**Kick-off: lifting robot for the fuel cell line**

Stacks reach the assembly stations by hand truck, and fitters wait for them. The line needs a low warehouse robot that drives under a pallet, lifts it and carries it to the next station. The pallet and its stack fixture belong to the job. We expect 300 sets a year.

**Duty**
- Carry 1,000 kg, pallet and fixture included, at 1.5 m/s. Raise it 60 mm within 4 s.
- Turn the pallet relative to the robot, a quarter turn in 2 s.
- Turn on the spot with the pallet inside a 1.3 m circle.
- Cope with floors uneven by 5 mm under the robot.
- Run 7.5 h per charge at 48 V and a mean 250 W.
- Robot and empty pallet: under 500 kg together, for the maintenance hoist.
- Safety to ISO 3691-4.

**It must fit**
- The stack: 90 kg, a housing of 746 x 332 x 274 mm on two feet 618 mm apart with 12.5 mm holes. Fitters want its underside 560 to 760 mm above the floor.
- The stations: posts 1,100 mm apart carry four rests, 60 mm square, tops 300 mm high, centred 451 mm either side of the centreline. Each side has one rest 114 mm and one 147 mm from the middle, on opposite hands; the other side is the same turned half round. At the 114 mm rests, 30 mm pins rise once the robot has stopped.
- The charger: two 16 mm plungers, 76 mm apart, 112 mm above the floor, 40 mm proud of its face. The robot may stop 15 mm to either side.

**Cost and shop**
- Works cost: EUR 25,000 a set.
- We weld and machine handling equipment. Only one mill takes a part as large as the robot, and it reaches it from above only. No single tool may cost over EUR 20,000.

**Design reasoning**

**What a tonne asks of each axis**

I budget 195 kg for the robot, so 1.2 t stands on the floor when loaded. The lift raises the load and its own moving frame, together 10.3 kN. For the turn I take a uniform tonne of 1.08 x 0.83 m: 1,000 x (1.08² + 0.83²) / 12 = 155 kg m². A quarter turn in 2 s needs 1.57 rad/s², so 243 N m.

**Turning inside 1.3 m**

A steered wheel at one end and a fixed axle at the other is cheap, but the robot then turns about that axle. With the axle 300 mm off centre, the far pallet corner sweeps a circle of about 1.7 m. I put two driven wheels on the centre line instead, 680 mm apart, with four casters around them. The body is a circle with two flats, 1,095 mm long and 834 mm over the panel screws.

A square-cornered pallet of 1,080 x 830 mm would sweep 1,362 mm. With clipped corners it sweeps 1,165 mm.

**Grip without springs**

Six wheels on an uneven floor need suspension. Loaded, I want 1.7 kN on each drive wheel for a hard stop. Springs that give it would push down with 3.4 kN, and the empty robot weighs only 1.9 kN, so they would lift it off its casters.

So each drive wheel shares a rocker with the front caster on its side, and the rear casters share a cross rocker. The chassis stands on three pins, and wheel load grows with payload. The side pins lie 175 mm ahead of the wheels and the rear pin 273 mm behind. The side pins take 273/448 of the weight, and each wheel 160/335 of its rocker's share: 1.7 kN, leaving out the casters' 22 mm trail. A rear caster carries about 235 kg with the load centred, and an estimated 310 kg with the load's centre turned aft, against its rated 350. The side rockers swing 2.4 degrees, 7.3 mm at the wheel; the cross rocker swings 1.5 degrees, 6.7 mm at the caster. A small spring on each rocker's tail adds grip when empty.

The side rockers are S355 plate and the cross rocker is S690, all laser cut, with welded hubs. Their pins are hardened 42CrMo4 in dry bushes, so nobody has to grease them.

**Sixty millimetres up, and no torque to hold it**

Four screw jacks would do, but they need four screws, four nuts and a drive to each. Two crankshafts with a motor each need a second servo and reducer, and would rack the frame if one stopped. The cost aim decides for two crankshafts, one gearmotor and a triplex chain between them. With a 30 mm throw the stroke is 60 mm, and both ends are dead centres, so the load rests without torque.

At mid-stroke the cranks need 10.3 kN x 0.03 m = 309 N m. The reducer gives 120 N m, and the 18:54 gears triple it: 350 N m after losses. At 75 degrees a second, half a turn takes 2.4 s. The rear shaft takes 45% of the load, so the chain pulls 10.3 x 0.45 x 30 / 40.7 = 3.4 kN. An off-centre load can bring that to 5.4 kN, a twelfth of its strength. With the load centred, a front cam follower carries 2.84 kN, 59 mm outside its bearing: 63 MPa of bending in the 30 mm journal. The cranks keep the frame level, and four hardened posts in bronze bushes guide it.

**Deck, turntable and pallet**

The deck turns on a bought slewing ring with 144 outer teeth. Its motor hangs under the lift frame and does not turn with the deck, so no slip ring is needed. It gives 320 N m rated.

A plain steel disc filling the 22 mm above the ring would weigh 0.44 m² x 0.022 m x 7,850 = 76 kg and use up the hoist's margin. I cast the deck in A356 with a 6 mm skin and twelve ribs. Two tapered pins centre the pallet.

The stack's height asks for a two-level pallet: a 15.9 mm lower plate, five 60 mm square posts and an upper deck, in welded S235. Docking blocks reach 487 mm out on each side, two of them with 30 mm bushes for the station's pins. Three ball units stand along one edge. Above, an aluminium fixture plate carries two seats with tapered pins for the feet, three acetal posts under the body and acetal-faced stops.

**One mill that reaches from above**

The chassis is mainly laser-cut S355 plate and sawn bar, welded. The lift's accurate seats all face up: bearing blocks and lift housing bolt onto milled rail tops, and the guide tubes are bored vertically. The rocker pins' bores lie flat, out of the mill's reach, so I make those three forks as small weldments, ream them on the bench and weld them in on mandrels.

Blocks and housing are milled 6061. Shafts are turned and ground, gears hobbed and hardened. The wheels are cast iron with moulded polyurethane tyres.

An injection mould for an end cover some 800 mm wide would break the tool limit, so these covers are formed from ABS sheet and trimmed. Side panels are cut and hot bent. Of the body's plastic parts, only the light guides and the lidar hood, all small, are moulded. The camera shades are printed in nylon.

**Driving, stopping and power**

One 750 W servo type, 2.39 N m, serves all four axes, which helps purchasing and spares. Through 16:1 each wheel gets 35 N m, so both push with 700 N. Rolling at 2% takes 235 N. Motor speed allows 1.96 m/s. From 1.5 m/s, 700 N stops 1.2 t in 1.9 m, inside the scanner's 5 m field.

The scanner looks forward only. The robot therefore travels forward, turns on the spot under its load to go back, and reverses only onto the charger, without its pallet, at 0.03 m/s. Two nickel-plated copper plates meet the plungers. They lie 28 mm behind the bumper's face, so the plungers touch first.

The battery holds 48 V x 40 Ah = 1,920 Wh. Signal looms run on the floor along both sides and motor cables on two raised ladders, with free loops at the rockers and the lift. The turntable motor's loop is 250 mm long for the 60 mm stroke.

**Building it and opening it again**

The order is: chassis, rear axle, lift gearmotor, side rockers, crankshafts and chain, cameras, lift frame, slewing ring, electrics, covers, deck, pallet. A drive wheel comes off sideways behind its side panel, and its gearmotor follows through the rocker's bore. The lift gearmotor comes out upward with its housing, while frame and ring stay in place.

**Against the brief**

- Payload of 1,000 kg: to be tested. The lift has 350 N m for 309, and friction in chain, cam followers and guides must fit into the difference. At peak braking, which is harder than the drivers allow, the load's centre may lie an estimated 155 mm ahead of the robot's before the nose dips.
- Speed: met, 1.96 m/s available. Lift: met, 60 mm in 2.4 s plus ramps.
- Quarter turn in 2 s: met, 243 of 320 N m rated. Ring friction comes on top, but the drive can peak at 700 N m.
- Turning circle: met, 1,165 mm. Station posts: met, 974 mm over the docking blocks.
- Station rests: met, but not yet for their pins. The raised pallet passes 32 mm above them; once it is set down, the deck pins clear it by 11 mm. The bushes have the station pins' nominal 30 mm, so that fit and the stopping accuracy that it asks for are to be tested. With no play they would jam, so the bushes need a wider bore and a lead-in, and the pads under them wider holes, all sized from trial stops.
- Stack underside: met, 631 mm lowered and 691 mm raised. Stack feet: met, 12 mm pins 618 mm apart for the 12.5 mm holes.
- Uneven floor: met, 6.7 mm at the least. A caster that hits a step bends the cross rocker sideways, an estimated 280 MPa with an off-centre load. Against the yield of S355 that margin would be too thin under a tonne, and thicker plate has no room beside the turntable's motor, 3 mm away. The cross rocker is therefore cut from S690 steel, whose yield of 690 is 2.5 times the stress. To be tested.
- Run time: not met, and to be tested. 1,920 / 250 = 7.7 h takes the pack's whole nominal capacity, but it is charged to only 4.15 V a cell, and ageing takes more. The 7.5 h leave 2% for both, so the pack must hold more, by an amount to be worked out from aged cells. Its bay is nearly full, which calls for denser cells.
- Mass: met. The budget is 415 kg; the robot's parts add up nearer 219 than 195 kg, so I expect about 440.
- Charger: met, 20 mm sideways for the 15 asked.
- ISO 3691-4: not met, and to be assessed. There is no rear scanner, and a pallet's corners would lead the bumper, so a torque limit holds the push to 250 N when backing. With a tonne aboard, rolling alone would take 235 N of that, so the robot sets its pallet down before it charges. Nobody is seen beside the turning pallet, whose corners reach 0.9 m/s: more safety scanners must cover its whole circle, at extra cost, and the body's corners, now filled by lights and props, must be opened for them. Their places and fields have to be worked out.
- Cost: not costed. The single lift drive, the common servo and the formed covers serve it. Tool prices are not costed either. Both have to be worked out for 300 sets a year before release, against the EUR 25,000 a set and EUR 20,000 a tool.

One more weak spot is the tyres' grip, which has to be tested on the real floor. Peak braking torque would need a friction of 0.53, so the drivers cap braking at the rated 35 N m, which needs only 0.21 and also helps to keep the nose up. That stop takes 1.5 / (700 / 1,200) = 2.6 s, so the safety controller waits 3 s before it cuts the torque and closes the brakes, but does both at once if the robot fails to slow.

The model that follows still lacks three changes: the wider bushes and pads for the station's pins, the larger battery and the added scanners. It needs them all before its release.

design.py (build123d, millimetres) builds the pieces and their assembly, and ends with product, the parts list, where each made piece names the folder of its shop programs. Its other words: bodies: what moves as one, the first standing still; joins: how the copies of a body hold; joints: a tree, each at 0 in the pose drawn; stops: copies that meet at the end of a range; loops: pins that close a linkage; couples: gears, screws, belts and cables; rolls: how it runs on the floor; springs: their two ends; order: each copy with the way it comes from, and how far; show: about six seconds of the product at work; along: threaded on before the wire is fixed; slings: cloth or cord fast to two bodies; carries: the load of its use; yearly: how many are made in a year; spec: the ratings, loads, sizes and flows of such a product; drives: what moves each axis; tools: tool points with their payload; harnesses: wires and cables with their ends, holds and runs, cut to length. Part 1 of 5:

FILE: design.py
import math
from functools import cache

from build123d import *


def sin(a):
    return math.sin(math.radians(a))


def cos(a):
    return math.cos(math.radians(a))


def tan(a):
    return math.tan(math.radians(a))


def polar(r, a):
    return r * cos(a), r * sin(a)


def bolt_circle(d, count, start=0):
    return [polar(d / 2, start + 360 * k / count) for k in range(count)]


def grid(dx, dy, x=0, y=0):
    """Two or four points, dx and dy apart, about x, y."""
    return sorted({(x + i * dx / 2, y + j * dy / 2) for i in (-1, 1) for j in (-1, 1)})


def level(points, z):
    return [(x, y, z) for x, y in points]


def about(centre, points):
    return [(centre[0] + x, centre[1] + y) for x, y in points]


# ---------------------------------------------------------------- sizes
# Stock plate and sheet
T2, T3, T5, T6, T8, T10, T13, T16, T19 = 1.9, 2.66, 4.76, 6.35, 7.94, 9.53, 12.7, 15.88, 19.05
PITCH = {3: 0.5, 4: 0.7, 5: 0.8, 6: 1, 8: 1.25, 10: 1.5, 12: 1.75}  # ISO 261
CLEAR = {3: 3.4, 4: 4.5, 5: 5.5, 6: 6.6, 8: 9, 10: 11, 12: 13.5}  # ISO 273
CLINCH = {4: 5.4, 5: 6.4}  # holes for self-clinching nuts
WASHER_T = 1.6  # ISO 7089, M6 and M8
EDGE_BREAK = 0.3  # on the cut edges of rims and large plates

# Body: a circle with two flats; the front is at -x
BASE_R, BASE_HALF, BASE_Z = 535, 415, 23.4
FLOOR = BASE_Z + T8
SKIN_R, SKIN_HALF, SKIN_TOP = 532, 413, 232
CORNER_R, SHOULDER_R, DRAFT, WALL, SEAM = 38, 25, 3, 3, 1
CEILING = SKIN_TOP - WALL
RIM_TOP, RIM_R, RIM_HALF = 64, SKIN_R, SKIN_HALF
BUMPER_R, BUMPER_Z, BUMPER_H, BUMPER_ANGLE = 547.5, 41, 17, 48.5
CARRIER_ANGLE, CARRIER_DEPTH, CARRIER_WALL = 46.2, 3, 1
LID_R, LID_HALF, LID_CORNER, LID_SEAM_Y, LID_HOLE = 496, 377, 30, 345, 640
PANEL_TILT = 35  # the side seam is trimmed from above the horizontal
PANEL_EDGE = [(204, 22), (269, 206), (281, 224), (310, 231.9)]  # x, z on the skin
PANEL_SCREW_X, PANEL_SCREW_Z, PANEL_TOP_SCREW = 180, 48, (200, 361)
STAY_ANGLE, STAY_W, STAY_SCREW_Z, STAY_SCREW_R = 15, 30, (76, 192), 484
LID_SCREWS = [(200, 333), (250, 333)]  # outside the deck
LIGHT_ANGLE, LIGHT_Z = 41, 148  # the corner's frame has its origin under the stop button
LIGHT_BACK, LIGHT_SPINE, LIGHT_TIP = -116, -53, 114
LIGHT_LOW, LIGHT_HIGH, LIGHT_GAP_LOW, LIGHT_GAP_HIGH = -73, 72, -52, 41
LIGHT_FLANGE, LIGHT_WALL, LIGHT_LIP_R = 7, 2.5, 0.8
# The guide's rounded edges: depth under the skin, distance outside the C, and radius
LIGHT_ROOT = (WALL, 0, LIGHT_WALL / 2)
LIGHT_BACK_ROUNDS = [(LIGHT_WALL, -LIGHT_WALL, LIGHT_WALL / 2), (WALL + LIGHT_WALL, -LIGHT_WALL, LIGHT_WALL / 2), (WALL + LIGHT_WALL, LIGHT_FLANGE, LIGHT_LIP_R)]
LIGHT_BOARD_DEPTH, LIGHT_BOARD_V, LIGHT_ROW = 24, -3, 59  # a C like the guide's, symmetric so that it serves both hands
LIGHT_BOARD = [(-56, LIGHT_ROW - 9), (108, LIGHT_ROW - 9), (108, LIGHT_ROW + 9), (-80, LIGHT_ROW + 9), (-88, LIGHT_ROW + 1)]  # its upper half
LIGHT_BOSSES = {**dict.fromkeys(grid(0, 70, -74), 16), **dict.fromkeys(grid(0, 2 * LIGHT_ROW, 82), 15)}  # with their pilot holes' depths
STOP_HOLE = 22.5  # IEC 60947-5-1, 22 mm panel hole
PUSH_D, PUSH_HOLE, PUSH_L = 19, 19.5, 32
PUSH_ANGLES = {"reset": 34.5, "release": 29.5}
LIDAR_X, LIDAR_SLOT, LIDAR_SLOT_Z = -480, (200, 34), 140
PORT_SIZE, PORT_Z = (190, 64), 112
SWITCH_Y, SWITCH_Z, SWITCH_HOLE = 212, 150, 46
RIM_START, BUMPER_LEAD_ANGLE, BUMPER_HOLE = 192, 47.5, 13
STAY_BEND, STAY_END_R, PANEL_TAB = 23, 474, (24, 30, 5)
STAY_ANGLES = [end + side * STAY_ANGLE for end in (0, 180) for side in (-1, 1)]
STAY_FOOT, STAY_FOOT_SCREWS = (26, 60), grid(0, 44, 510)
PROP_ANGLE, PROP_W, PROP_HEAD, PROP_THROAT = 44.1, 16, (140, 168), (28, 70)  # behind each corner, beside the stop button
BRIDGE_X, BRIDGE_Y, BRIDGE_W, BRIDGE_FOOT = 277, 349, 54, 37

# Chassis
RAIL_Y, RAIL_W, RAIL_H, RAIL_ENDS, RAIL_SEAT = 112.5, 20, 40, (-300, 327), 3
RAIL_TOP = FLOOR + RAIL_H
RIB_X, RIB_HALF, RIB_H = 64, 269, 85
RIB_TOP = FLOOR + RIB_H
HORN_W, HORN_H = 10, 165  # the ribs' horns carry the cable ladders
LADDER_Y, LADDER_Z, LADDER_BAR, LADDER_TIE, LADDER_END = RIB_HALF - HORN_W - T3, (148, 170, 192), 10, 85, 190
LADDER_SCREWS = grid(2 * RIB_X, 0, 0, 181)
END_RIB_X, END_RIB_HALF, END_RIB_H, RIB_TIES = T8 / 2 - RAIL_ENDS[0], 178, 45, (-135, -40, 85)
LOW_RIB_X, OUTRIGGER_X, GEAR_RELIEF = -196, -214, (-66, 23)
WHEEL_WELL, CASTER_WELL, CAMERA_HOLE = [(68, 276, 12), (88, 310, 25), (88, 383, 16)], 152, 70  # a wheel slides off its pilot and tilts out sideways

# Wheels, rockers and casters
WHEEL_D, WHEEL_Y, CORE_D, WEB, WEB_Z = 200, 340, 186, 8, 40
TYRE_KEYS, TYRE_KEY = (8, 18, 30, 40), (4, 0.8)  # grooves in the core
AXLE_Z = WHEEL_D / 2
HUB_PILOT, HUB_BORE, HUB_PAD, HUB_RECESS = 63, 31.5, 74, 3  # flange ISO 9409-1-50: outer pilot 63 h8, recess 31.5 H7
HUB_DOWEL, *HUB_SCREWS = bolt_circle(50, 8)
DOWEL, DOWEL_PRESS, DOWEL_SLIP = (6, 14), 5.98, 6.02  # ISO 2338
ROCKER_IN, ROCKER_SWING = 284, 2.4  # at the stop the nose is still 8 off the floor
ROCKER_Y = ROCKER_IN + T16 / 2
WHEEL_PILOT, WHEEL_MOUNT, WHEEL_BOX_SCREWS = 110, (116, 10), bolt_circle(130, 4, 45)  # the servo passes through the pilot's bore, so a gearmotor comes out sideways
WHEEL_ADAPTER, WHEEL_RATIO = 22, 16
PIVOT_X, PIVOT_D, PIVOT_HUB_D, PIVOT_HUB_L, PIVOT_SEAT = -175, 20, 40, 49, 23
BUSH_FLANGE, BUSH_L, PIN_FIT = 1.5, 20, PIVOT_D - 0.04  # wrapped bush to ISO 3547, on a ground pin
LUG_W, PIN_HEAD, PIN_SCREWS, AXLE_HUB_L = 48, (44, 5), grid(0, 33), 80
LUG_GAP, AXLE_GAP = (hub + 2 * BUSH_FLANGE + 0.6 for hub in (PIVOT_HUB_L, AXLE_HUB_L))
TAIL_X, TAIL_LOW, TAIL_HIGH = 112, 72, 96
SPRING_X, SPRING_D, SPRING_WIRE, SPRING_L, SPRING_FREE = 82, 16, 2.2, 70, 88
LIMIT_X, LIMIT_ARM, LIMIT_SCREWS = (92, 120, 140), 14, (103, 130)
CASTER_X, CASTER_Y, CASTER_H, CASTER_D, CASTER_W, CASTER_TRAIL = (-335, 280), 256, 107, 76, 30, 22
CASTER_PLATE, CASTER_SCREWS, CASTER_SEAT_W, CASTER_RACE = (116, 100, 5), grid(92, 76), 104, 80
SHELF_TOP = CASTER_H + T13
CROSS_X, CROSS_Z, CROSS_TOP, CROSS_EYE, CROSS_NECK_R, CROSS_SWING = 303, 56, 143, 30, 20, 1.5  # the rear casters share their load over a cross rocker
CROSS_HUB_X = RAIL_ENDS[1] - T13 - AXLE_GAP / 2  # however they swivel, they touch the floor between its two bushes
AXLE_TIE_Y, AXLE_TIE_H = 55, 32
CROSS_UNDER = CROSS_Z + (RAIL_TOP - CROSS_Z) * cos(CROSS_SWING) + (RAIL_Y + RAIL_W / 2) * sin(CROSS_SWING)  # the rails are its stops

# Servo motors: 80 frame, pilot 70, bolt circle 90, shaft 19
SERVO_W, SERVO_L, SERVO_FLANGE, SERVO_PILOT, SERVO_SHAFT, SERVO_SHAFT_L = 80, 135, 8, 70, 19, 35
SERVO_SCREWS = bolt_circle(90, 4, 45)
SERVO_BOX, SERVO_SOCKET_X, SERVO_SOCKET_Y = (-132, -102), 10, 47.5
GEARBOX_PILOT, GEARBOX_SHAFT, INPUT_L, SUN = 60, 20, 42, (12, 8)

# Lift
THROW, SHAFT_Z, CHAIN_PITCH, CHAIN_SPAN, SPROCKET_TEETH = 30, 120, 15.875, 18, 16  # ISO 606 10B-3: 5.4 kN at most, a twelfth of its strength
SHAFT_X = (-158, -158 + CHAIN_SPAN * CHAIN_PITCH)
SHAFT_D, HUB_SEAT, JOURNAL_D, CRANK_BORE = 40, 35, 30, 28
SHOULDER_Y, HUB_L, COLLAR_L, SPACER_L, SPACER_D, BEARING_W, BEARING_D, CRANK_T = 35, 60, 10, 5, 40, 16, 62, 35  # bearing 6206
BEARING_Y = SHOULDER_Y + HUB_L + COLLAR_L
CRANK_Y = BEARING_Y + BEARING_W + SPACER_L
HUB_FIT, JOURNAL_FIT, CRANK_FIT = HUB_SEAT + 0.05, JOURNAL_D + 0.006, CRANK_BORE + 0.04  # ground, s6, k5 and s6: the hubs are shrunk on
SHAFT_RADII = {HUB_FIT: 1.5, JOURNAL_FIT: 2, CRANK_FIT: 0.9}  # at each seat's shoulder
HUB_LEAD, CRANK_LEAD = 1.5, 1
HUB_KEY_SIZE, CRANK_KEY_SIZE = (10, 8, 50, 5), (8, 7, 28, 4)  # DIN 6885 A: width, height, length and the seat's depth
HUB_KEY, CRANK_KEY = (SHOULDER_Y + HUB_L / 2 + 1, HUB_SEAT, HUB_KEY_SIZE), (CRANK_Y + CRANK_T / 2 + 1, CRANK_BORE, CRANK_KEY_SIZE)
KEY_SEATS = {1: [(end * z, d, size) for z, d, size in (HUB_KEY, CRANK_KEY) for end in (-1, 1)], -1: [(-HUB_KEY[0], *HUB_KEY[1:])]}  # the gear has a second key opposite
BLOCK_W, BLOCK_T, BLOCK_SCREW, BLOCK_TOP, BLOCK_LIP, BLOCK_SEAT = 96, 21, 39.5, 40, 55, BEARING_D - 0.006  # K7
BLOCK_FOOT, BLOCK_LIP_T = RAIL_TOP - RAIL_SEAT - SHAFT_Z, BEARING_Y - RAIL_Y + BLOCK_T / 2
TAKE_UP, TAKE_UP_W, TAKE_UP_SLOT, TAKE_UP_FOOT = 5, 118, 49, 32  # the rear shaft slides back as the chain wears, by 1.7 % in all
BLOCK_SCREWS = [grid(2 * BLOCK_SCREW, 2 * RAIL_Y, SHAFT_X[0]), grid(2 * TAKE_UP_SLOT, 2 * RAIL_Y, SHAFT_X[1] + TAKE_UP / 2)]
JACK_Z, JACK_L = 92, 25  # two jack screws set the chain's slack and take its pull
ROLLER_D, ROLLER_W, ROLLER_STUD, STUD_L, STUD_THREAD, STUD_PITCH, STUD_SEAT_L = 40, 20, 18, 36.5, 19, 1.5, 20  # ISO 7063 KR40
STUD_HOLE = ROLLER_STUD + 0.02
YOKE_Y, YOKE_W, YOKE_UNDER, YOKE_SCREW = CRANK_Y + CRANK_T + 1 + ROLLER_W / 2, 102, 36, 34
YOKE_X = [x + THROW / 2 for x in SHAFT_X]
YOKE_LEG, YOKE_FLAG = 12, (8, 12)  # the leg keeps a yoke upright until the frame is on; the sensors see the flag
SPROCKET_W, STRAND_PITCH, HUB_D = 9, 16.59, 58
STRANDS = (-STRAND_PITCH, 0, STRAND_PITCH)
CHAIN_Y = SHOULDER_Y + HUB_L - SPROCKET_W / 2 - STRAND_PITCH
SPROCKET_R = CHAIN_PITCH / 2 / math.sin(math.pi / SPROCKET_TEETH)
LIFT_MODULE, LIFT_PINION, LIFT_GEAR, LIFT_RATIO, GEAR_W, LIFT_PINION_W, BACKLASH = 2.5, 18, 54, 80, 25, 31, 0.1
LIFT_X = SHAFT_X[0] - LIFT_MODULE * (LIFT_PINION + LIFT_GEAR) / 2
LIFT_BOX_Y, LIFT_BOX_L, LIFT_BOX_SCREWS, LIFT_COLLAR = -46, 110, bolt_circle(72, 4, 45), 19
PINION_BEARING, PINION_HUB_D, PINION_BORE = (52, 15), 30, GEARBOX_SHAFT - 0.02  # bearing 6304; both pinions are shrunk on
PINION_SEAT = PINION_BEARING[0] - 0.006  # K7
LIFT_PINION_L = RAIL_Y - PINION_BEARING[1] / 2 + LIFT_BOX_Y - LIFT_COLLAR
LIFT_SHAFT_L = LIFT_PINION_L + PINION_BEARING[1]
HOUSING_X, HOUSING_TOP, HOUSING_THROAT, HOUSING_BORE, HOUSING_SCREW, CHEEK = (-46, 41.5), 42, -32, 54, 35, 19
HOUSING_L, CHEEK_Y = RAIL_Y + LIFT_BOX_Y + CHEEK / 2, (LIFT_BOX_Y - CHEEK / 2, -RAIL_Y)
HOUSING_SCREWS, STUB_ENDS = grid(2 * HOUSING_SCREW, 0, LIFT_X), (RAIL_ENDS[0], LOW_RIB_X - T8 / 2)
BLOCK_SEATS = [(LIFT_X + HOUSING_X[0] - 1, SHAFT_X[0] + BLOCK_W / 2), (SHAFT_X[1] - TAKE_UP_W / 2, SHAFT_X[1] + TAKE_UP_W / 2 + TAKE_UP)]  # chain and mesh pull the front blocks against their shoulder
STUB_SEATS = [(BLOCK_SEATS[0][0], LIFT_X + HOUSING_X[1] + 1)]
GUIDES, GUIDE_D, GUIDE_L, GUIDE_TUBE, GUIDE_SEAT, GUIDE_BUSH_L = grid(300, 416), 25, 135, (42, 30), 33, 60
VENT_D, VENT_SINK = 11, 14  # in the base plate, under each guide
PARK_GAP = 2  # at bottom dead centre the frame stands on its rollers, this far above the guides
FRAME_Z, FRAME_HOLE, POST_SEAT = 204, 310, (GUIDE_D + 0.02, 4)
FRAME_TOP = FRAME_Z + T13

# Turntable
TURN_MODULE, TURN_PINION, RING_TEETH, TURN_RATIO = 3, 24, 144, 25
TURN_PINION_W, TURN_PINION_L, TURN_HUB_D, TURN_COLLAR = 22, 35, 40, 5
TURN_X = TURN_MODULE * (TURN_PINION + RING_TEETH) / 2
TURN_DROP, TURN_REACH, TURN_BOX_SCREWS = 82, 64, bolt_circle(100, 4, 45)
RING_BORE, RING_RACE, RING_H, RING_TOP = 332, 378, 28, 250
RING_SEAT, RING_FOOT = (RING_BORE - 0.2, RING_RACE + 4), FRAME_TOP - 2  # a faced recess round a pilot, which holds the gears' centres within 0.1
INNER_SCREWS, OUTER_SCREWS = bolt_circle(352, 12), bolt_circle(402, 12, 15)
DECK_D, DECK_TOP, DECK_SKIN, DECK_SEAT, DECK_RIBS, PAD_T = 750, 272, 6, (368, 426), 12, 3
DECK_PILOT = (RING_RACE - 0.1, 3)
DECK_PINS, DECK_PIN_D, DECK_PIN_HEAD, DECK_PIN_BOSS = grid(408, 0), 25, (29, 3), 40
DECK_EDGE, HOME_R = RING_TOP + 3, 120
FRAME_HALF, ARM_SCREWS, ARM_TIE = 196, grid(30, 0, -150, FRAME_Z + T13 / 2), (-275, 126)  # the arm holds the motor's cables on the frame; y and z
GUARD_BORE, GUARD_PILLAR, GUARD_SCREWS, BELLOWS_BORE, BELLOWS_FOLDS = 452, 30, [*grid(372, 290), *grid(252, 426)], 690, 3
GUARD_Z = FRAME_TOP + GUARD_PILLAR
DECK_TURN = -5

# Electrics
BATTERY_X, BATTERY, BATTERY_NICHE, STRAP_X, STRAP_FOOT = 402, (140, 340, 180), (76, 44, 22), 388, 30
CRADLE_LIP, STRAP_PAD, STRAP_GAP = 14, (40, 3), 2  # the foam is squeezed by a third
TRAY_X, TRAY, TRAY_SCREWS = -373, (124, 352), grid(100, 332)
LIDAR_Z, LIDAR_W, LIDAR_SCREWS = 62, 80, grid(56, 0, 0, 100)
UNIT, UNIT_SCREWS, COMPUTER_H, CONVERTER_H, SAFETY_H, FOOT_T = (96, 56), grid(108, 0), 100, 36, 45, 3
UNIT_Y = {"Computer": 120, "Converter": -120, "Safety controller": -58}
CONTROL_Y, CONTROL_BOARD, CONTROL_HOLES, BOARD_T, STANDOFF_H = 31, (110, 110), grid(100, 100), 1.6, 12
PERCH_AT, PERCH, PERCH_FOOT, PERCH_NUTS = (295, 252), (194, 88, 155), 20, grid(116, 74, 7)  # the power board's bridge over a rear caster
PERCH_SCREWS = grid(PERCH[0] + 24, 60)
POWER_X, POWER_BOARD, FUSE_PEGS = 1, (140, 116), grid(0, 48, -41)
POWER_HOLES = about((-POWER_X, 0), PERCH_NUTS)
POWER_STUDS = {"J1": ("BATTERY", 31, -48), "J2": ("GND", 11, -48), "J3": ("FUSED", 58, 0), "J4": ("SWITCHED", 58, 22), "J5": ("SWITCHED", -10, -48),
               "J6": ("DRIVE", -31, -48), "J7": ("DRIVE_R", -61, 24), "J8": ("GND", -61, 8), "J9": ("GND", -61, -8), "J10": ("DRIVE_L", -61, -24)}
DRIVER_AT, DRIVER, DRIVER_SCREWS, SPEAKER = (205, 364), (96, 40, 165), grid(112, 24), (96, 40, 70)
RESISTOR, RESISTOR_AT, RESISTOR_SCREWS, RESISTOR_TAB = (40, 130, 20), (7, 126), grid(0, 144), 1.5  # on a leg of each cover bridge
CONTACTOR_AT, CONTACTOR_H, CONTACTOR_SCREWS, CONTACTOR_STUDS = (245, 155), 58, grid(60, 0), grid(22, 0)
SWITCH_X, SWITCH_W, SWITCH_SCREWS, BRACKET_FOOT = 452, 46, grid(36, 36), 31
PORT_X, PORT_T, PORT_SCREW_Y, CONTACT, CONTACT_Y, CONTACT_SCREW = 499, 20, 82, (56, 36), 38, 16
FUSE_SPAN, FUSE_TAB, FUSE_ANGLE, FUSE_INSERT, TERMINAL_PROUD = 30, 0.8, 135, 7.5, 5  # bolt-down fuse to ISO 8820-5, SF30
CAMERA_W, CAMERA_SCREWS, CAMERA_PLATE_SCREWS = 40, grid(24, 62), grid(2 * RIB_X, 56)
RING_LIGHT, RING_LIGHT_Z, SHADE_WALL, SLEEVE_GAP = 54, (34, 42), 2, 2
SHADE_NECK, SHADE_TOP, SLEEVE_L = RING_LIGHT + 0.4, DECK_EDGE - 5, 2 * THROW + 13  # sleeve and shade still overlap by 8 with the deck raised
SENSOR, SENSOR_Z, SENSOR_SCREW, SENSOR_SINK = (24, 16, 14), (55, 125), 7, 4
SWITCH_FOOT_SCREWS, PORT_FOOT_SCREWS = grid(0, 26, SWITCH_X - 20, SWITCH_Y), grid(0, 130, PORT_X - 14)
STRAP_SCREWS = grid(0, BATTERY[1] + 42, STRAP_X)
BRIDGE_SCREWS, BRIDGE_NOTCH = grid(2 * (BRIDGE_X + BRIDGE_FOOT - 8), 22, 0, 7), (13, 90)  # the legs are cut back for the casters
LOOM_R, LOOM_Y, MOUNT_H = 510, 394, 5
SADDLE_X, SADDLE_H, SADDLE_FLOOR = 108, 9, 2

# Pallet, in the deck's frame
PALLET_Z = DECK_TOP + PAD_T
PALLET_TOP = PALLET_Z + T16
PALLET_EDGE = [(338, -415, 40), (540, -223, 20), (540, 223, 20), (338, 415, 40)]
POST, POST_WALL, POST_H, POST_X, POST_Y = 60, 4, 225, (-268, 376), 252
GUSSET, GUSSET_LAND, GUSSET_HOLE = (90, 100), 19, (40, 35, 36)
STIFFENER_H, PALLET_BUSH, PALLET_BUSH_L, PULLER_HOLES = 40, 50, 13, bolt_circle(40, 6)
UPPER_Z = PALLET_TOP + POST_H
UPPER_EDGE = [(-389, -365, 15), (425, -365, 20), (425, 28, 10), (300, 28, 15), (300, 160, 15), (425, 160, 10), (425, 295, 15), (-389, 295, 15)]
FIXTURE_WINDOW, FIXTURE_WINDOW_AT, SHEET_T = (290, 320, 20), (35, -95), 3
BALL_X, BALL_Y, BALL_BRACKET, BALL_Z, BALL_SEAT, BALL_D = (-279, -14, 251), -460, (82, 110, 106), 63, 62.1, 45  # ball unit SP45
BALL_FLANGE, BALL_BODY_L, BALL_PROUD = 75, 34.5, 19
BALL_CENTRE = BALL_PROUD - BALL_D / 2
BALL_SCREWS = grid(48, 0, 0, -385)
DOCK_W, DOCK_Y, DOCK_PAD_L, DOCK_PAD_SCREWS = 100, -487, 70, grid(82, 44, 0, -449)
REST_X, REST_END, REST_SCREWS = -147, -380, grid(80, 0, 0, -397)
LOCATOR_X, LOCATOR_END, LOCATOR_SCREWS, LOCATOR_Y, LOCATOR_BUSH = 114, -285, grid(64, 48, 0, -326), -451, (60, 42, 30, 5)
BUSH_SCREWS = grid(50, 0)
KEY_BLOCK, KEY_RELIEF, KEY_SCREWS = (92, 82, 22), 4, [(-12, -68), (-12, 12), (80, 12)]  # about the locating block's inner corner
KEY_AT = (LOCATOR_X - DOCK_W / 2, LOCATOR_END)
TAG_AT, TAG, TAG_SCREWS = (512, 45), (54, 54), [(17, 18), (17, 42)]

# Fixture and cargo
FIXTURE_Z = UPPER_Z + T16 + SHEET_T
FIXTURE_TOP = FIXTURE_Z + T13
FIXTURE_EDGE = [(-384, -348, 4), (350, -348), (400, -303), (400, 0, 4), (285, 0, 10), (285, 135, 4), (-384, 135, 4)]
CLAMPS, CLAMP_WELL, FIXTURE_SCREWS = [(-167, -302), (123, -302)], (42, 3), [(-330, 100), (200, 110)]
SEAT_Y, SEATS, SEAT_TOE = (-322, -205), {-1: (-357, -188), 1: (188, 289)}, 366  # the right seat runs on behind the end stop
STOP, STOP_LEG, STOP_X, STOP_Y, STOP_SCREW, STOP_PAD, STOP_PAD_Z = (40, 64, 74), 20, {-1: -230, 1: 250}, -278, 18, (20, 64, 62), 42
END_STOP, END_STOP_LEG, END_STOP_AT, END_PAD, END_PAD_Z, PAD_FLOOR = (36, 66, 48), 16, (333, -285), (20, 66, 36), 30, 6
PEDESTAL_AT, PEDESTAL, PEDESTAL_SCREWS, COLUMN, REST_BAR, REST_BAR_SCREWS = (6, -295), (110, 70), grid(86, 46), (50, 40, 46), (308, 76), grid(28, 0)
REST_BAR_HOLES, REST_BAR_PLUGS = [(side * (100 + 15 * k), -6) for side in (-1, 1) for k in range(4)], grid(86, 44, 0, -9)
HANDLE_AT, HANDLE_SPAN, PEG_AT, PEG_SHANK = (378, -90), 120, (381, -244), 10
REST_POSTS, REST_POST_D = [(-142, -222), (-240, 58), (240, 58)], 36
STACK_X, STACK_Y, STACK_Z, STACK_SEAM, STACK_ENDS = (-362, 384), (-245, 87), (631, 903), 840, (-334, 365)
HANGER_X, HANGER_FOOT, HANGER_STEM, HANGER_SCREWS = (-299, 319), (96, 65), (50, 160), [(-15, 147), (0, 135), (15, 147)]  # each foot stands 1 from its pad
STACK_PINS, STACK_PIN = [(x, STACK_Y[0] - T19 / 2) for x in HANGER_X], (12, 24)  # a tapered pin enters each foot

UP = (Align.CENTER, Align.CENTER, Align.MIN)
X, Y, Z = Vector(1, 0, 0), Vector(0, 1, 0), Vector(0, 0, 1)
CUT = Mode.SUBTRACT


# ---------------------------------------------------------------- features
def block(x0, x1, y0, y1, z0, z1, mode=Mode.ADD):
    with Locations(((x0 + x1) / 2, (y0 + y1) / 2, (z0 + z1) / 2)):
        Box(abs(x1 - x0), abs(y1 - y0), abs(z1 - z0), mode=mode)


def bosses(points, d, length, way=Z, mode=Mode.ADD):
    with Locations(*[Plane(origin=p, z_dir=way) for p in points]):
        Cylinder(d / 2, length, align=UP, mode=mode)


def disc(d, z0, z1, mode=Mode.ADD):
    bosses([(0, 0, z0)], d, z1 - z0, mode=mode)


def holes(points, d, depth, way=-Z):
    bosses(points, d, depth, way, CUT)


def tap_drill(m):
    return round(m - PITCH[m] + 0.01, 1)


def tapped(points, m, depth, way=-Z):
    """Blind threads, drilled three pitches deeper."""
    holes(points, m, depth, way)
    holes(points, tap_drill(m), depth + 3 * PITCH[m], way)


def outline(*corners):
    """A face through corners (x, y) or (x, y, radius)."""
    points = [c[:2] for c in corners]
    if sum(a[0] * b[1] - a[1] * b[0] for a, b in zip(points, points[1:] + points[:1])) < 0:
        points.reverse()
    with BuildSketch(mode=Mode.PRIVATE) as sketch:
        Polygon(*points, align=None)
        for x, y, r in (c for c in corners if len(c) == 3):
            fillet(sketch.vertices().sort_by_distance((x, y, 0))[0], r)
    return sketch.sketch


def both_sides(*corners):
    """The corners of the half at +x, and their mirror images."""
    return [*corners, *[(-c[0], *c[1:]) for c in reversed(corners)]]


def turned(*corners, mode=Mode.ADD):
    """A section of (diameter, z) corners, revolved about z."""
    revolve(Plane.XZ * outline(*[(c[0] / 2, *c[1:]) for c in corners]), Axis.Z, mode=mode)


def slab(face, thickness, z=0, mode=Mode.ADD):
    extrude(Pos(0, 0, z) * face, thickness, dir=Z, mode=mode)


def plate(w, h, thickness, r=2, x=0, y=0):
    slab(Pos(x, y) * rounded(w, h, r), thickness)


def window(w, h, thickness, r, points):
    for x, y in points:
        slab(Pos(x, y) * rounded(w, h, r), thickness, mode=CUT)


def broken_edges():
    """Breaks a plate's outline and the openings so far, on both faces."""
    low, *_, high = edges().group_by(Axis.Z)
    chamfer(low + high, EDGE_BREAK)


def drilled(points, d, thickness):
    holes(level(points, thickness), d, thickness)


def countersunk(points, m, top, thickness):
    """For ISO 10642 heads."""
    with Locations(*level(points, top)):
        CounterSinkHole(CLEAR[m] / 2, 1.12 * m, thickness, 90)


def bent(path, thickness, radius, width):
    """A strip whose middle follows a path of (x, z), or (x, z, its own radius)."""
    points, radii = [Vector(*p[:2]) for p in path], [(*p, radius)[2] for p in path]
    ways = [(b - a).normalized() for a, b in zip(points, points[1:])]
    sides = {1: [], -1: []}
    for point, r, a, b in zip(points, radii, ways[:1] + ways, ways + ways[-1:]):
        turn, mitre = a.cross(b).Z, Z.cross(a + b) / (1 + a.dot(b))
        for side, corners in sides.items():
            x, y, _ = point + mitre * (side * thickness / 2)
            corners.append((x, y) if abs(turn) < 1e-6 else (x, y, r + thickness * (side * turn < 0)))
    extrude(Plane.XZ * outline(*sides[1], *reversed(sides[-1])), width / 2, both=True)


def sleeve(outer, bore, length, edge=0.5):
    turned((bore + 2 * edge, 0), (outer - 2 * edge, 0), (outer, edge), (outer, length - edge), (outer - 2 * edge, length),
           (bore + 2 * edge, length), (bore, length - edge), (bore, edge))


def flanged_bush(flange, outer, bore, length, collar):
    """The flange stands on z = 0."""
    turned((bore + 1, collar), (flange, collar), (flange, 0), (outer, 0), (outer, 1 - length), (outer - 1, -length), (bore, -length), (bore, collar - 0.5))


def gear(module, teeth):
    """Involute teeth of 20 degrees, one of them on +x."""
    pitch = module * teeth / 2
    base, root, tip = pitch * cos(20), pitch - 1.25 * module, pitch + module
    involute = lambda r: math.degrees(math.tan(a := math.acos(min(base / r, 1))) - a)
    half = lambda r: math.degrees((math.pi * module / 2 - BACKLASH) / (2 * pitch)) + involute(pitch) - involute(r)
    start = max(base, root)
    radii = [start + (tip - start) * (k / 4) ** 1.5 for k in range(5)]
    edges = []
    for k in range(teeth):
        a, step = 360 * k / teeth, 360 / teeth
        for side in (-1, 1):
            flank = [polar(r, a + side * half(r)) for r in radii]
            edges += [Edge.make_three_point_arc(*arc) for arc in ([flank[::2]] if teeth > 40 else [flank[:3], flank[2:]])]
            if start > root:
                edges.append(Edge.make_line(polar(root, a + side * half(start)), flank[0]))
        edges.append(Edge.make_three_point_arc(polar(tip, a - half(tip)), polar(tip, a), polar(tip, a + half(tip))))
        edges.append(Edge.make_three_point_arc(polar(root, a + half(start)), polar(root, a + step / 2), polar(root, a + step - half(start))))
    return Face(Wire(edges))


def keyway(bore):
    """Width, and the floor's distance from the axis, to DIN 6885."""
    return (6, bore / 2 + 2.8) if bore <= 22 else (8 if bore <= 30 else 10, bore / 2 + 3.3)


def keyed_bore(bore, length, leads=(0.5, 0.5)):
    (width, reach), (low, high) = keyway(bore), leads
    turned((0, 0), (bore + 2 * low, 0), (bore, low), (bore, length - high), (bore + 2 * high, length), (0, length), mode=CUT)
    block(0, reach, -width / 2, width / 2, 0, length, CUT)


# Width, height and depth of each mouth, and the pitch of heavy contacts
SOCKETS = {"SB50": (36, 16.5, 15, 11), "XT90": (21.5, 10.5, 10, 11), "XT60": (16.3, 8.8, 8, 7.2), "Mega-Fit 2x2": (13.2, 13.4, 11, 0), "JST XH 2": (7.8, 6.2, 5, 0), "JST XH 4": (12.8, 6.2, 5, 0),
           "RJ45": (12, 7, 13, 0), "USB-C": (9, 3.4, 7, 0), **{f"Micro-Fit 2x{n}": (3 * n + 1.4, 7.4, 6, 0) for n in range(1, 9)}}


def sockets(points, kind, way):
    pockets(points, *SOCKETS[kind][:3], way, SOCKETS[kind][3])


def pockets(points, w, h, depth, way, pitch=0):
    with Locations(*[Plane(origin=p, z_dir=way, x_dir=Y if abs(way.X) else X) for p in points]):
        Box(w, h, depth, align=UP, mode=CUT)
        if pitch:
            with Locations(*grid(pitch, 0)):
                Cylinder(2.2, depth, align=UP)


# ---------------------------------------------------------------- covers
def plan(r, half, corner):
    with BuildSketch(mode=Mode.PRIVATE) as sketch:
        Circle(r, align=Align.CENTER)
        Rectangle(2 * half, 3 * r, mode=Mode.INTERSECT)
        if corner:
            fillet(sketch.vertices(), corner)
    return Rot(0, 0, 90) * sketch.sketch


def lean(z):
    """How far the skin lies inside its foot at height z."""
    start = SKIN_TOP - SHOULDER_R * (1 - sin(DRAFT))
    rise = max(z, start) - (SKIN_TOP - SHOULDER_R)
    return (min(z, start) - FLOOR) * tan(DRAFT) + SHOULDER_R * cos(DRAFT) - math.sqrt(SHOULDER_R**2 - rise**2)


@cache
def skin(depth=0):
    """The body's outside, or what lies that deep under it."""
    inset = depth / cos(DRAFT) + lean(0)
    with BuildPart(mode=Mode.PRIVATE) as p:
        extrude(plan(SKIN_R - inset, SKIN_HALF - inset, CORNER_R - inset), SKIN_TOP - depth, taper=DRAFT)
        fillet(p.edges().group_by(Axis.Z)[-1], SHOULDER_R - depth)
    return p.part


def on_end(angle, z):
    """A plane that touches the round end; its z points outward and its y upward."""
    return Plane((*polar(SKIN_R - lean(z), angle), z), x_dir=(-sin(angle), cos(angle), 0), z_dir=(*polar(cos(DRAFT), angle), sin(DRAFT)))


def on_side(x, z):
    return Plane((x, SKIN_HALF - lean(z), z), x_dir=-X, z_dir=(0, cos(DRAFT), sin(DRAFT)))


def seam_plane(side):
    return Plane((0, side * SKIN_HALF, FLOOR), x_dir=-side * X, z_dir=(0, side * cos(PANEL_TILT), sin(PANEL_TILT)))


def seam_outline(grow):
    """The side panel's edge as seen along the seam's plane."""
    low, knee, bend, top = [(x + grow, seam_plane(1).to_local_coords(Vector(0, SKIN_HALF - lean(z), z)).Y) for x, z in PANEL_EDGE]
    return outline(*both_sides(low, (*knee, 40), (*bend, 40), (*top, 8), (top[0], top[1] + 30)))


def light_outline(hand, grow=0):
    back, spine, tip = LIGHT_BACK - grow, LIGHT_SPINE + grow, LIGHT_TIP + grow
    low, high, gap_low, gap_high = LIGHT_LOW - grow, LIGHT_HIGH + grow, LIGHT_GAP_LOW + grow, LIGHT_GAP_HIGH - grow
    corners = [(back, low, 24 + grow), (tip, low, 5 + grow), (tip, gap_low, 5 + grow), (spine, gap_low, 12 - grow),
               (spine, gap_high, 14 - grow), (tip, gap_high, 8 + grow), (tip, high, 16 + grow), (back, high, 32 + grow)]
    return outline(*[(-hand * u, v, r) for u, v, r in corners])


def end_cover(opening, opening_z):
    """The shell of both ends, drawn at +x."""
    add(skin())
    add(skin(WALL), mode=CUT)
    block(0, BUMPER_R, -BUMPER_R, BUMPER_R, RIM_TOP + SEAM, SKIN_TOP + 1, Mode.INTERSECT)
    slab(plan(LID_R, LID_HALF, LID_CORNER), 2 * WALL, CEILING - 1, CUT)
    for side in (-1, 1):
        extrude(seam_plane(side).offset(-20) * seam_outline(SEAM), 160, mode=CUT)
        extrude(on_end(side * LIGHT_ANGLE, LIGHT_Z).offset(5) * light_outline(side), -70, mode=CUT)
        for screw in (on_end(side * STAY_ANGLE, z) for z in STAY_SCREW_Z):
            holes([screw.offset(1).origin], CLEAR[5], WALL + 2, -screw.z_dir)
    button = on_end(LIGHT_ANGLE, LIGHT_Z)
    holes([button.offset(1).origin], STOP_HOLE, WALL + 2, -button.z_dir)
    extrude(Plane.YZ.offset(LID_R) * Pos(0, opening_z) * rounded(*opening, 8), 50, mode=CUT)


def rounded(w, h, r):
    return outline(*both_sides((w / 2, -h / 2, r), (w / 2, h / 2, r)))


def make_front_cover():
    with BuildPart() as p:
        end_cover(LIDAR_SLOT, LIDAR_SLOT_Z)
        for button in (on_end(angle, LIGHT_Z) for angle in PUSH_ANGLES.values()):
            holes([button.offset(1).origin], PUSH_HOLE, WALL + 2, -button.z_dir)
    return p.part


def make_rear_cover():
    with BuildPart() as p:
        end_cover(PORT_SIZE, PORT_Z)
        holes([(SKIN_R, SWITCH_Y, SWITCH_Z)], SWITCH_HOLE, 90, -X)
    return p.part


def panel_foot(grow=0):
    """The panel's lower edge with its round corners, in x and z."""
    (x0, z0), (x1, z1) = PANEL_EDGE[:2]
    z = FLOOR + SEAM - grow
    edge = lambda height: x0 + (x1 - x0) * (height - z0) / (z1 - z0) + grow
    return outline(*both_sides((edge(z), z, 40 + grow), (edge(RIM_TOP + 6), RIM_TOP + 6), (x1 + 60, RIM_TOP + 6), (x1 + 60, SKIN_TOP + 5)))


def make_side_panel():
    with BuildPart() as p:
        add(skin())
        add(skin(WALL), mode=CUT)
        extrude(seam_plane(1).offset(-20) * seam_outline(0), 160, mode=Mode.INTERSECT)
        extrude(Plane.XZ.offset(-LID_SEAM_Y) * panel_foot(), -100, mode=Mode.INTERSECT)
        for x in (-PANEL_SCREW_X, PANEL_SCREW_X):
            screw = on_side(x, PANEL_SCREW_Z)
            holes([screw.origin], CLEAR[6], WALL, -screw.z_dir)
        holes(level(both_sides(PANEL_TOP_SCREW), SKIN_TOP), CLEAR[5], WALL)
    return p.part


def lid_screws():
    return [(x, side * y) for x, y in (*LID_SCREWS, polar(STAY_SCREW_R, STAY_ANGLE)) for side in (-1, 1)]


def make_top_cover():
    with BuildPart() as p:
        slab(plan(LID_R - SEAM, LID_HALF - SEAM, LID_CORNER - SEAM), WALL)
        block(SEAM / 2, LID_R, -LID_R, LID_R, 0, WALL, Mode.INTERSECT)
        for side in (-1, 1):
            block(0, PANEL_EDGE[-1][0] + SEAM, side * (LID_SEAM_Y - SEAM), side * LID_R, 0, WALL, CUT)
        disc(LID_HOLE, 0, WALL, CUT)
        holes(level(lid_screws(), WALL), CLEAR[5], WALL)
    return p.part


def light_prism(hand, grow):
    """The C, with a degree of draft."""
    return Solid.make_loft([(Pos(0, 0, z) * light_outline(hand, grow - less)).wire() for z, less in ((2, 1.4), (-68, 0.1))], ruled=True)


def corner_skin(hand, depth):
    return on_end(hand * LIGHT_ANGLE, LIGHT_Z).to_local_coords(skin(depth))


def light_seat(hand):
    """Where the board's face lies; it is turned half round for the other hand."""
    return Pos(0, LIGHT_BOARD_V, -LIGHT_BOARD_DEPTH) * Rot(0, 0, 90 + 90 * hand)


def light_bosses(hand):
    """Each boss for the board, with its pilot hole."""
    seats = [(light_seat(hand) * Pos(*at), depth) for at, depth in LIGHT_BOSSES.items()]
    return [(seat * Solid.make_cone(3, 3.5, LIGHT_BOARD_DEPTH + 10), seat * Solid.make_cone(1.2, 1.05, depth)) for seat, depth in seats]


def on_light_edge(hand, depth, grow):
    """Picks the edges that run round the C at that depth under the skin."""
    shells = corner_skin(hand, depth).shell(), light_prism(hand, grow).shell()
    return lambda edge: all(shell.distance_to(edge @ 0.5) < 0.01 for shell in shells)


def light_guide(hand):
    add(corner_skin(hand, 0) & light_prism(hand, 0))
    add(corner_skin(hand, WALL) & light_prism(hand, LIGHT_FLANGE))
    add(corner_skin(hand, WALL + LIGHT_WALL), mode=CUT)
    add(corner_skin(hand, LIGHT_WALL) & light_prism(hand, -LIGHT_WALL), mode=CUT)
    for depth, grow, radius in (LIGHT_ROOT, *LIGHT_BACK_ROUNDS):
        fillet(edges().filter_by(on_light_edge(hand, depth, grow)), radius)
    for boss, pilot in light_bosses(hand):
        add(corner_skin(hand, 1) & boss)
        add(pilot, mode=CUT)


def make_left_light_guide():
    with BuildPart() as p:
        light_guide(1)
    return p.part


def make_right_light_guide():
    with BuildPart() as p:
        light_guide(-1)
    return p.part


def make_bumper_carrier():
    """The safety edge's channel, between its end caps."""
    web, lip, half = RIM_R + CARRIER_WALL, RIM_R + CARRIER_DEPTH, BUMPER_H / 2
    upper = [(RIM_R, half), (lip, half), (lip, half - CARRIER_WALL), (web, half - CARRIER_WALL)]
    section = Pos(0, BUMPER_Z) * outline(*upper, *[(r, -z) for r, z in reversed(upper)])
    with BuildPart(mode=Mode.PRIVATE) as p:
        revolve(Rot(0, 0, -CARRIER_ANGLE) * (Plane.XZ * section), Axis.Z, 2 * CARRIER_ANGLE)
    return p.part


def make_bumper():
    """Safety edge with moulded end caps."""
    low, high, cap = BUMPER_Z - BUMPER_H / 2, BUMPER_Z + BUMPER_H / 2, 1.6
    with BuildPart() as p:
        for angle, r, less in ((BUMPER_ANGLE - cap, BUMPER_R, 0), (BUMPER_ANGLE, BUMPER_R - 6, 2)):
            section = outline((RIM_R, low + less), (r, low + less, 8 - less), (r, high - less, 8 - less), (RIM_R, high - less))
            revolve(Rot(0, 0, -angle) * (Plane.XZ * section), Axis.Z, 2 * angle)
        add(make_bumper_carrier(), mode=CUT)
        add(Rot(0, 0, BUMPER_LEAD_ANGLE) * Solid.make_box(6, 7.8, 6.2).moved(Pos(RIM_R - 1, -3.9, BUMPER_Z - 3.1)), mode=CUT)  # JST XH socket
    return p.part


def make_rim():
    with BuildPart() as p:
        slab(plan(RIM_R, RIM_HALF, CORNER_R), RIM_TOP - FLOOR, FLOOR)
        slab(plan(RIM_R - T3, RIM_HALF - T3, CORNER_R - T3), RIM_TOP, mode=CUT)
        block(RIM_START, BASE_R, -BASE_R, BASE_R, 0, RIM_TOP, Mode.INTERSECT)
        extrude(Plane.XZ * panel_foot(SEAM), BASE_R, both=True, mode=CUT)
        chamfer(p.edges().group_by(Axis.Z)[-1], EDGE_BREAK)  # brushed; the lower edge is welded
        holes([(*polar(BASE_R, BUMPER_LEAD_ANGLE), BUMPER_Z)], BUMPER_HOLE, 10, -Vector(*polar(1, BUMPER_LEAD_ANGLE)))
    return p.part


STAY_DEPTH = WALL + 0.22 + T3 / 2


def stay_r(z):
    return SKIN_R - (z - FLOOR) * tan(DRAFT) - STAY_DEPTH


STAY_PATH = [(stay_r(FLOOR) - STAY_FOOT[0], FLOOR + T3 / 2), (stay_r(FLOOR + T3 / 2), FLOOR + T3 / 2, T3), (stay_r(CEILING - T3 / 2), CEILING - T3 / 2), (STAY_END_R, CEILING - T3 / 2)]


def make_cover_stay():
    with BuildPart() as p:
        bent(STAY_PATH, T3, STAY_BEND, STAY_W)
        slab(Pos(STAY_PATH[0][0] + 9, 0) * rounded(18, STAY_FOOT[1], 4), T3, FLOOR)
        holes(level(STAY_FOOT_SCREWS, FLOOR + T3), CLEAR[5], T3)
        for screw in (on_end(0, z) for z in STAY_SCREW_Z):
            holes([screw.origin], CLINCH[5], 10, -screw.z_dir)
        holes([(STAY_SCREW_R, 0, CEILING)], CLINCH[5], T3)
    return p.part


def make_cover_prop():
    """Stands radially, and goes round the back of the light board's lower arm."""
    (chin, top), (depth, sill) = PROP_HEAD, PROP_THROAT
    nose = SKIN_R - lean(top) - WALL - 0.7
    throat, back = nose - depth, nose - depth - PROP_W
    with BuildPart() as p:
        slab(outline((nose, FLOOR), (nose, sill, 3), (throat, sill, 5), (throat, chin - 14, 8), (nose, chin, 3), (nose, top, 3), (back, top, 25),
                     (back, sill - 14, 14), (nose - 11, sill - 14, 5), (nose - 11, FLOOR)), T10)
    return p.part


def make_panel_tab():
    """It leans with the side panel; its foot is bevelled to stand flat on the base plate."""
    with BuildPart() as p:
        extrude(Plane.YZ * outline((0, 0), (PANEL_TAB[1], 0), (PANEL_TAB[1], T6), (-T6 * tan(DRAFT), T6)), PANEL_TAB[0] / 2, both=True)
        fillet(p.edges().filter_by(Axis.Z).group_by(Axis.Y)[-1], PANEL_TAB[2])
        drilled([(0, TAB_HOLE)], 6, T6)
    return p.part


def hat(half, top, foot, thickness):
    """The path of a strip that stands on the base plate with its feet turned out."""
    right = [(half, top - thickness / 2), (half, FLOOR + thickness / 2), (half + foot, FLOOR + thickness / 2)]
    return [(-x, z) for x, z in reversed(right)] + right


TAB_HOLE = (PANEL_SCREW_Z - FLOOR - (WALL + T6) * sin(DRAFT)) / cos(DRAFT)
BRIDGE_PATH = hat(BRIDGE_X, CEILING, BRIDGE_FOOT, T3)
BRIDGE_NUTS = about((0, -BRIDGE_Y), both_sides(*LID_SCREWS, PANEL_TOP_SCREW))
RESISTOR_SEAT = Plane((BRIDGE_X + T3 / 2, *RESISTOR_AT), x_dir=Y, z_dir=X)


def make_cover_bridge():
    with BuildPart() as p:
        bent(BRIDGE_PATH, T3, T3, BRIDGE_W)
        extrude(Plane.YZ * Pos(-BRIDGE_W / 2, 0) * rounded(2 * BRIDGE_NOTCH[0], 2 * BRIDGE_NOTCH[1], 6), BASE_R, both=True, mode=CUT)
        holes(level(BRIDGE_NUTS, CEILING), CLINCH[5], T3)
        holes(level(BRIDGE_SCREWS, FLOOR + T3), CLEAR[5], T3)
        holes([RESISTOR_SEAT.from_local_coords(s) for s in RESISTOR_SCREWS], CLINCH[4], T3, -X)
    return p.part

# ---------------------------------------------------------------- chassis
BAYS = {"right driver": DRIVER_AT, "left driver": (-DRIVER_AT[0], -DRIVER_AT[1]), "speaker": (-DRIVER_AT[0], DRIVER_AT[1])}


def make_base_plate():
    with BuildPart() as p:
        slab(plan(BASE_R, BASE_HALF, 10), T8)
        for angle in (0, 180):
            slab(Rot(0, 0, angle) * outline(*both_sides(*WHEEL_WELL)), T8, mode=CUT)
        window(TRAY[0] - 4, 300, T8, 12, [(TRAY_X, 0)])
        window(BATTERY[0] - 30, 290, T8, 12, [(BATTERY_X, 0)])
        drilled([s for x in CASTER_X for s in grid(0, 2 * CASTER_Y, x)], CASTER_WELL, T8)
        window(T16 + 5, 2 * CROSS_EYE - 8, T8, 4, [(CROSS_X, 0)])
        drilled([(0, 0)], CAMERA_HOLE, T8)
        drilled([*about((TRAY_X, 0), TRAY_SCREWS), *[(x, side * (BRIDGE_Y + y)) for x, y in BRIDGE_SCREWS for side in (-1, 1)], *STRAP_SCREWS,
                 *[tuple(Vector(s).rotate(Axis.Z, angle))[:2] for angle in STAY_ANGLES for s in STAY_FOOT_SCREWS],
                 *SWITCH_FOOT_SCREWS, *PORT_FOOT_SCREWS, *about(CONTACTOR_AT, CONTACTOR_SCREWS), *about(PERCH_AT, PERCH_SCREWS),
                 *[s for bay in BAYS.values() for s in about(bay, DRIVER_SCREWS)]], 5, T8)
        broken_edges()
        with Locations(*[Plane((x, y, 0), z_dir=-Z) for x, y in GUIDES]):
            CounterSinkHole(VENT_D / 2, VENT_SINK / 2, T8, 90)
        with Locations(*[Plane((x, side * ROCKER_Y, 0), z_dir=-Z) for x in LIMIT_SCREWS for side in (-1, 1)]):
            CounterSinkHole(CLEAR[8] / 2, 1.12 * 8, T8, 90)
    return p.part


def rail_bar(ends, seats, screws=()):
    """With the threads and the dowel's hole for a cheek of the lift housing."""
    top, floor = RAIL_H / 2, RAIL_H / 2 - RAIL_SEAT
    block(*ends, -RAIL_W / 2, RAIL_W / 2, -top, top)
    for seat in seats:
        block(*seat, -RAIL_W / 2, RAIL_W / 2, floor, top, CUT)
    tapped(level([*HOUSING_SCREWS, *screws], floor), 8, 22)
    holes([(LIFT_X, 0, floor)], DOWEL_PRESS, DOWEL[1] / 2 + 2)


def make_rail():
    with BuildPart() as p:
        rail_bar(RAIL_ENDS, BLOCK_SEATS, [(x, 0) for shaft in BLOCK_SCREWS for x, y in shaft if y > 0])
    return p.part


def make_stub_rail():
    with BuildPart() as p:
        rail_bar(STUB_ENDS, STUB_SEATS)
    return p.part


def make_cross_rib():
    notch, horn = RAIL_W / 2 + 0.2, RIB_HALF - HORN_W
    with BuildPart() as p:
        slab(outline(*both_sides((RAIL_Y - notch, 0), (RAIL_Y - notch, RAIL_H), (RAIL_Y + notch, RAIL_H), (RAIL_Y + notch, 0), (RIB_HALF, 0),
                                 (RIB_HALF, HORN_H, 3), (horn, HORN_H, 3), (horn, RIB_H, 10))), T8)
        plate(SENSOR[0] + 8, SENSOR[1] + 10, T8, 4, -YOKE_Y, SENSOR_Z[1] - FLOOR - 3)
        window(60, 28, T8, 3, [(CHAIN_Y, SHAFT_Z - SPROCKET_R - FLOOR)])
        window(50, 44, T8, 12, [(0, 47)])
        drilled(grid(430, 0, 0, RIB_H / 2), 44, T8)
        drilled([s for z in SENSOR_Z for s in grid(2 * SENSOR_SCREW, 0, -YOKE_Y, z - FLOOR)], 3, T8)
        drilled(grid(2 * RAIL_Y, 0, 0, JACK_Z - FLOOR), 8, T8)
        tapped([(y, RIB_H, T8 / 2) for _, y in CAMERA_PLATE_SCREWS[:2]], 4, 9, -Y)
        for side in (-1, 1):
            holes([(side * RIB_HALF, LADDER_SCREWS[0][1] - FLOOR, T8 / 2)], 4, HORN_W, -side * X)
    return p.part


def make_low_rib():
    (end, left), half, top = GEAR_RELIEF, RAIL_Y - RAIL_W / 2, RAIL_H - RAIL_SEAT - 1
    with BuildPart() as p:
        slab(outline((-half, 0), (half, 0), (half, top), (end, top), (end, left, 4), (-half, left)), T8)
    return p.part


def make_outrigger():
    with BuildPart() as p:
        block(RAIL_Y + RAIL_W / 2, RIB_HALF, 0, RAIL_H, 0, T8)
        chamfer(p.edges().filter_by(Axis.Z).group_by(Axis.X)[-1].sort_by(Axis.Y)[-1], 18)
    return p.part


def make_front_rib():
    with BuildPart() as p:
        slab(outline(*both_sides((END_RIB_HALF, 0), (END_RIB_HALF, 20), (END_RIB_HALF - 40, END_RIB_H, 10))), T8)
        drilled([(y, END_RIB_H - 14) for y in RIB_TIES], 12, T8)  # for cable ties
    return p.part


def make_rear_rib():
    """Two of them carry the cross rocker's pin."""
    pin = (0, CROSS_Z - FLOOR)
    with BuildPart() as p:
        slab(outline(*both_sides((RAIL_Y - RAIL_W / 2, 0), (RAIL_Y - RAIL_W / 2, RAIL_H), (CROSS_EYE, END_RIB_H + 1))), T13)
        drilled([pin], PIVOT_D, T13)
        drilled(about(pin, [s[::-1] for s in PIN_SCREWS]), 5, T13)
    return p.part


def make_axle_tie():
    with BuildPart() as p:
        block(-AXLE_GAP / 2, AXLE_GAP / 2, 0, AXLE_TIE_H, 0, T8)
    return p.part


def make_cable_ladder():
    (low, middle, high), half, post = LADDER_Z, LADDER_BAR / 2, LADDER_TIE + 15
    with BuildPart() as p:
        slab(outline(*both_sides((RIB_X - 8, middle - half, 5), (RIB_X - 8, low - half, 3), (post, low - half, 5), (post, high - half, 5), (LADDER_END, high - half, 3),
                                 (LADDER_END, high + half, 3))), T3)
        window(18, middle - low - LADDER_BAR, T3, 2, [*grid(2 * LADDER_TIE, middle - low, 0, middle), (0, (middle + high) / 2)])
        drilled(LADDER_SCREWS, CLEAR[4], T3)
    return p.part


def make_pivot_foot():
    front, back, rib = OUTRIGGER_X + T8 / 2, PIVOT_X + LUG_W / 2 + 7, -RIB_X - T8 / 2
    inner, outer = ROCKER_Y - LUG_GAP / 2 - T13 - 12, ROCKER_Y + LUG_GAP / 2 + T13 + 8
    with BuildPart() as p:
        slab(outline((front, inner), (rib, inner), (rib, RIB_HALF - 1), (back, ROCKER_Y, 20), (back, outer, 4), (front, outer, 4)), T16)
    return p.part


def make_pivot_lug():
    with BuildPart() as p:
        block(-LUG_W / 2, LUG_W / 2, FLOOR + T16 - AXLE_Z, 0, 0, T13)
        disc(LUG_W, 0, T13)
        drilled([(0, 0)], PIVOT_D, T13)
        drilled(PIN_SCREWS, 5, T13)
    return p.part


GUIDE_TUBE_L = FRAME_Z - PARK_GAP - FLOOR


def make_guide_tube():
    (outer, bore), top = GUIDE_TUBE, GUIDE_TUBE_L
    with BuildPart() as p:
        turned((bore, 0), (outer, 0), (outer, top), (GUIDE_SEAT + 1, top), (GUIDE_SEAT, top - 0.5), (GUIDE_SEAT, top - GUIDE_BUSH_L), (bore, top - GUIDE_BUSH_L))
    return p.part


# ---------------------------------------------------------------- running gear
def make_rocker():
    nose, heel = CASTER_X[0] - CASTER_PLATE[0] / 2, CASTER_X[0] + CASTER_PLATE[0] / 2
    with BuildPart() as p:
        slab(outline((nose, SHELF_TOP), (heel + 8, SHELF_TOP, 10), (heel + 44, 74, 40), (PIVOT_X - 10, 58, 60), (-68, 58, 12), (-54, 37, 16), (60, 37, 18), (64, TAIL_LOW, 8), (TAIL_X, TAIL_LOW, 2),
                     (TAIL_X, TAIL_HIGH, 2), (66, TAIL_HIGH, 6), (62, 165, 24), (-54, 165, 24), (-80, 134, 30), (PIVOT_X - 45, 134, 40), (heel + 10, SHELF_TOP + 34, 40), (nose, SHELF_TOP + 12, 6)), T16)
        drilled([(0, AXLE_Z)], WHEEL_PILOT, T16)
        drilled(about((0, AXLE_Z), WHEEL_BOX_SCREWS), 8, T16)
        drilled([(PIVOT_X, AXLE_Z)], PIVOT_HUB_D + 0.1, T16)
        tapped([(SPRING_X, TAIL_HIGH, T16 / 2)], 6, 12, -Y)
    return p.part


def make_cross_rocker():
    """Solid, with a wide radius at the neck: a caster that meets a step bends it across its thickness."""
    heel, tip = CASTER_Y - CASTER_SEAT_W / 2, CASTER_Y + CASTER_SEAT_W / 2 - 8
    with BuildPart() as p:
        slab(outline(*both_sides((CROSS_EYE, CROSS_Z - CROSS_EYE, CROSS_EYE - 2), (CROSS_EYE, CROSS_UNDER, CROSS_NECK_R), (heel - 45, CROSS_UNDER, 30), (heel, CASTER_H + 3), (heel, SHELF_TOP),
                                 (tip, SHELF_TOP), (tip, SHELF_TOP + 12, 6), (heel + 10, CROSS_TOP, 60))), T16)
        drilled([(0, CROSS_Z)], PIVOT_HUB_D + 0.1, T16)
    return p.part


def make_rocker_hub():
    with BuildPart() as p:
        sleeve(PIVOT_HUB_D, PIVOT_SEAT, PIVOT_HUB_L)
    return p.part


def make_axle_hub():
    with BuildPart() as p:
        sleeve(PIVOT_HUB_D, PIVOT_SEAT, AXLE_HUB_L)
    return p.part


def make_caster_shelf():
    with BuildPart() as p:
        plate(CASTER_PLATE[0], CASTER_SEAT_W, T13, 6)
        drilled(CASTER_SCREWS, 10, T13)
    return p.part


def make_pivot_bush():
    with BuildPart() as p:
        flanged_bush(30, PIVOT_SEAT + 0.05, PIVOT_D + 0.03, BUSH_L, BUSH_FLANGE)
    return p.part


def headed_pin(gap):
    (head, high), d, length = PIN_HEAD, PIN_FIT, gap + 2 * T13
    turned((0, high), (head - 1, high), (head, high - 0.5), (head, 0), (d, 0), (d, 2 - length), (d - 2, -length), (0, -length))
    drilled(PIN_SCREWS, CLEAR[5], high)


def make_pivot_pin():
    with BuildPart() as p:
        headed_pin(LUG_GAP)
    return p.part


def make_axle_pin():
    with BuildPart() as p:
        headed_pin(AXLE_GAP)
    return p.part


def tail_z(z, swing):
    """Where the tail's rounded corner meets the limit block."""
    r = math.copysign(2, swing)
    return AXLE_Z + (TAIL_X - 2 - PIVOT_X) * sin(swing) + (z - r - AXLE_Z) * cos(swing) + r


def make_limit_block():
    (toe, throat, back), seat = LIMIT_X, TAIL_HIGH + SPRING_L
    low, high = tail_z(TAIL_LOW, -ROCKER_SWING), tail_z(TAIL_HIGH, ROCKER_SWING)
    with BuildPart() as p:
        slab(outline((toe, FLOOR), (back, FLOOR), (back, seat + LIMIT_ARM, 20), (SPRING_X - 13, seat + LIMIT_ARM, 3), (SPRING_X - 13, seat, 2), (toe + 8, seat, 5),
                     (toe + 8, high, 2), (throat, high, 5), (throat, low, 5), (toe, low, 2)), T19)
        holes([(SPRING_X, seat + LIMIT_ARM, T19 / 2)], 10, LIMIT_ARM, -Y)
        tapped([(x, FLOOR, T19 / 2) for x in LIMIT_SCREWS], 8, 12, Y)
        tapped([(SADDLE_X, seat + LIMIT_ARM, T19 / 2)], 4, 10, -Y)
    return p.part


def make_rocker_spring():
    with BuildPart() as p:
        disc(SPRING_D, 0, SPRING_L)
        disc(SPRING_D - 2 * SPRING_WIRE, 0, SPRING_L, CUT)
    return p.part
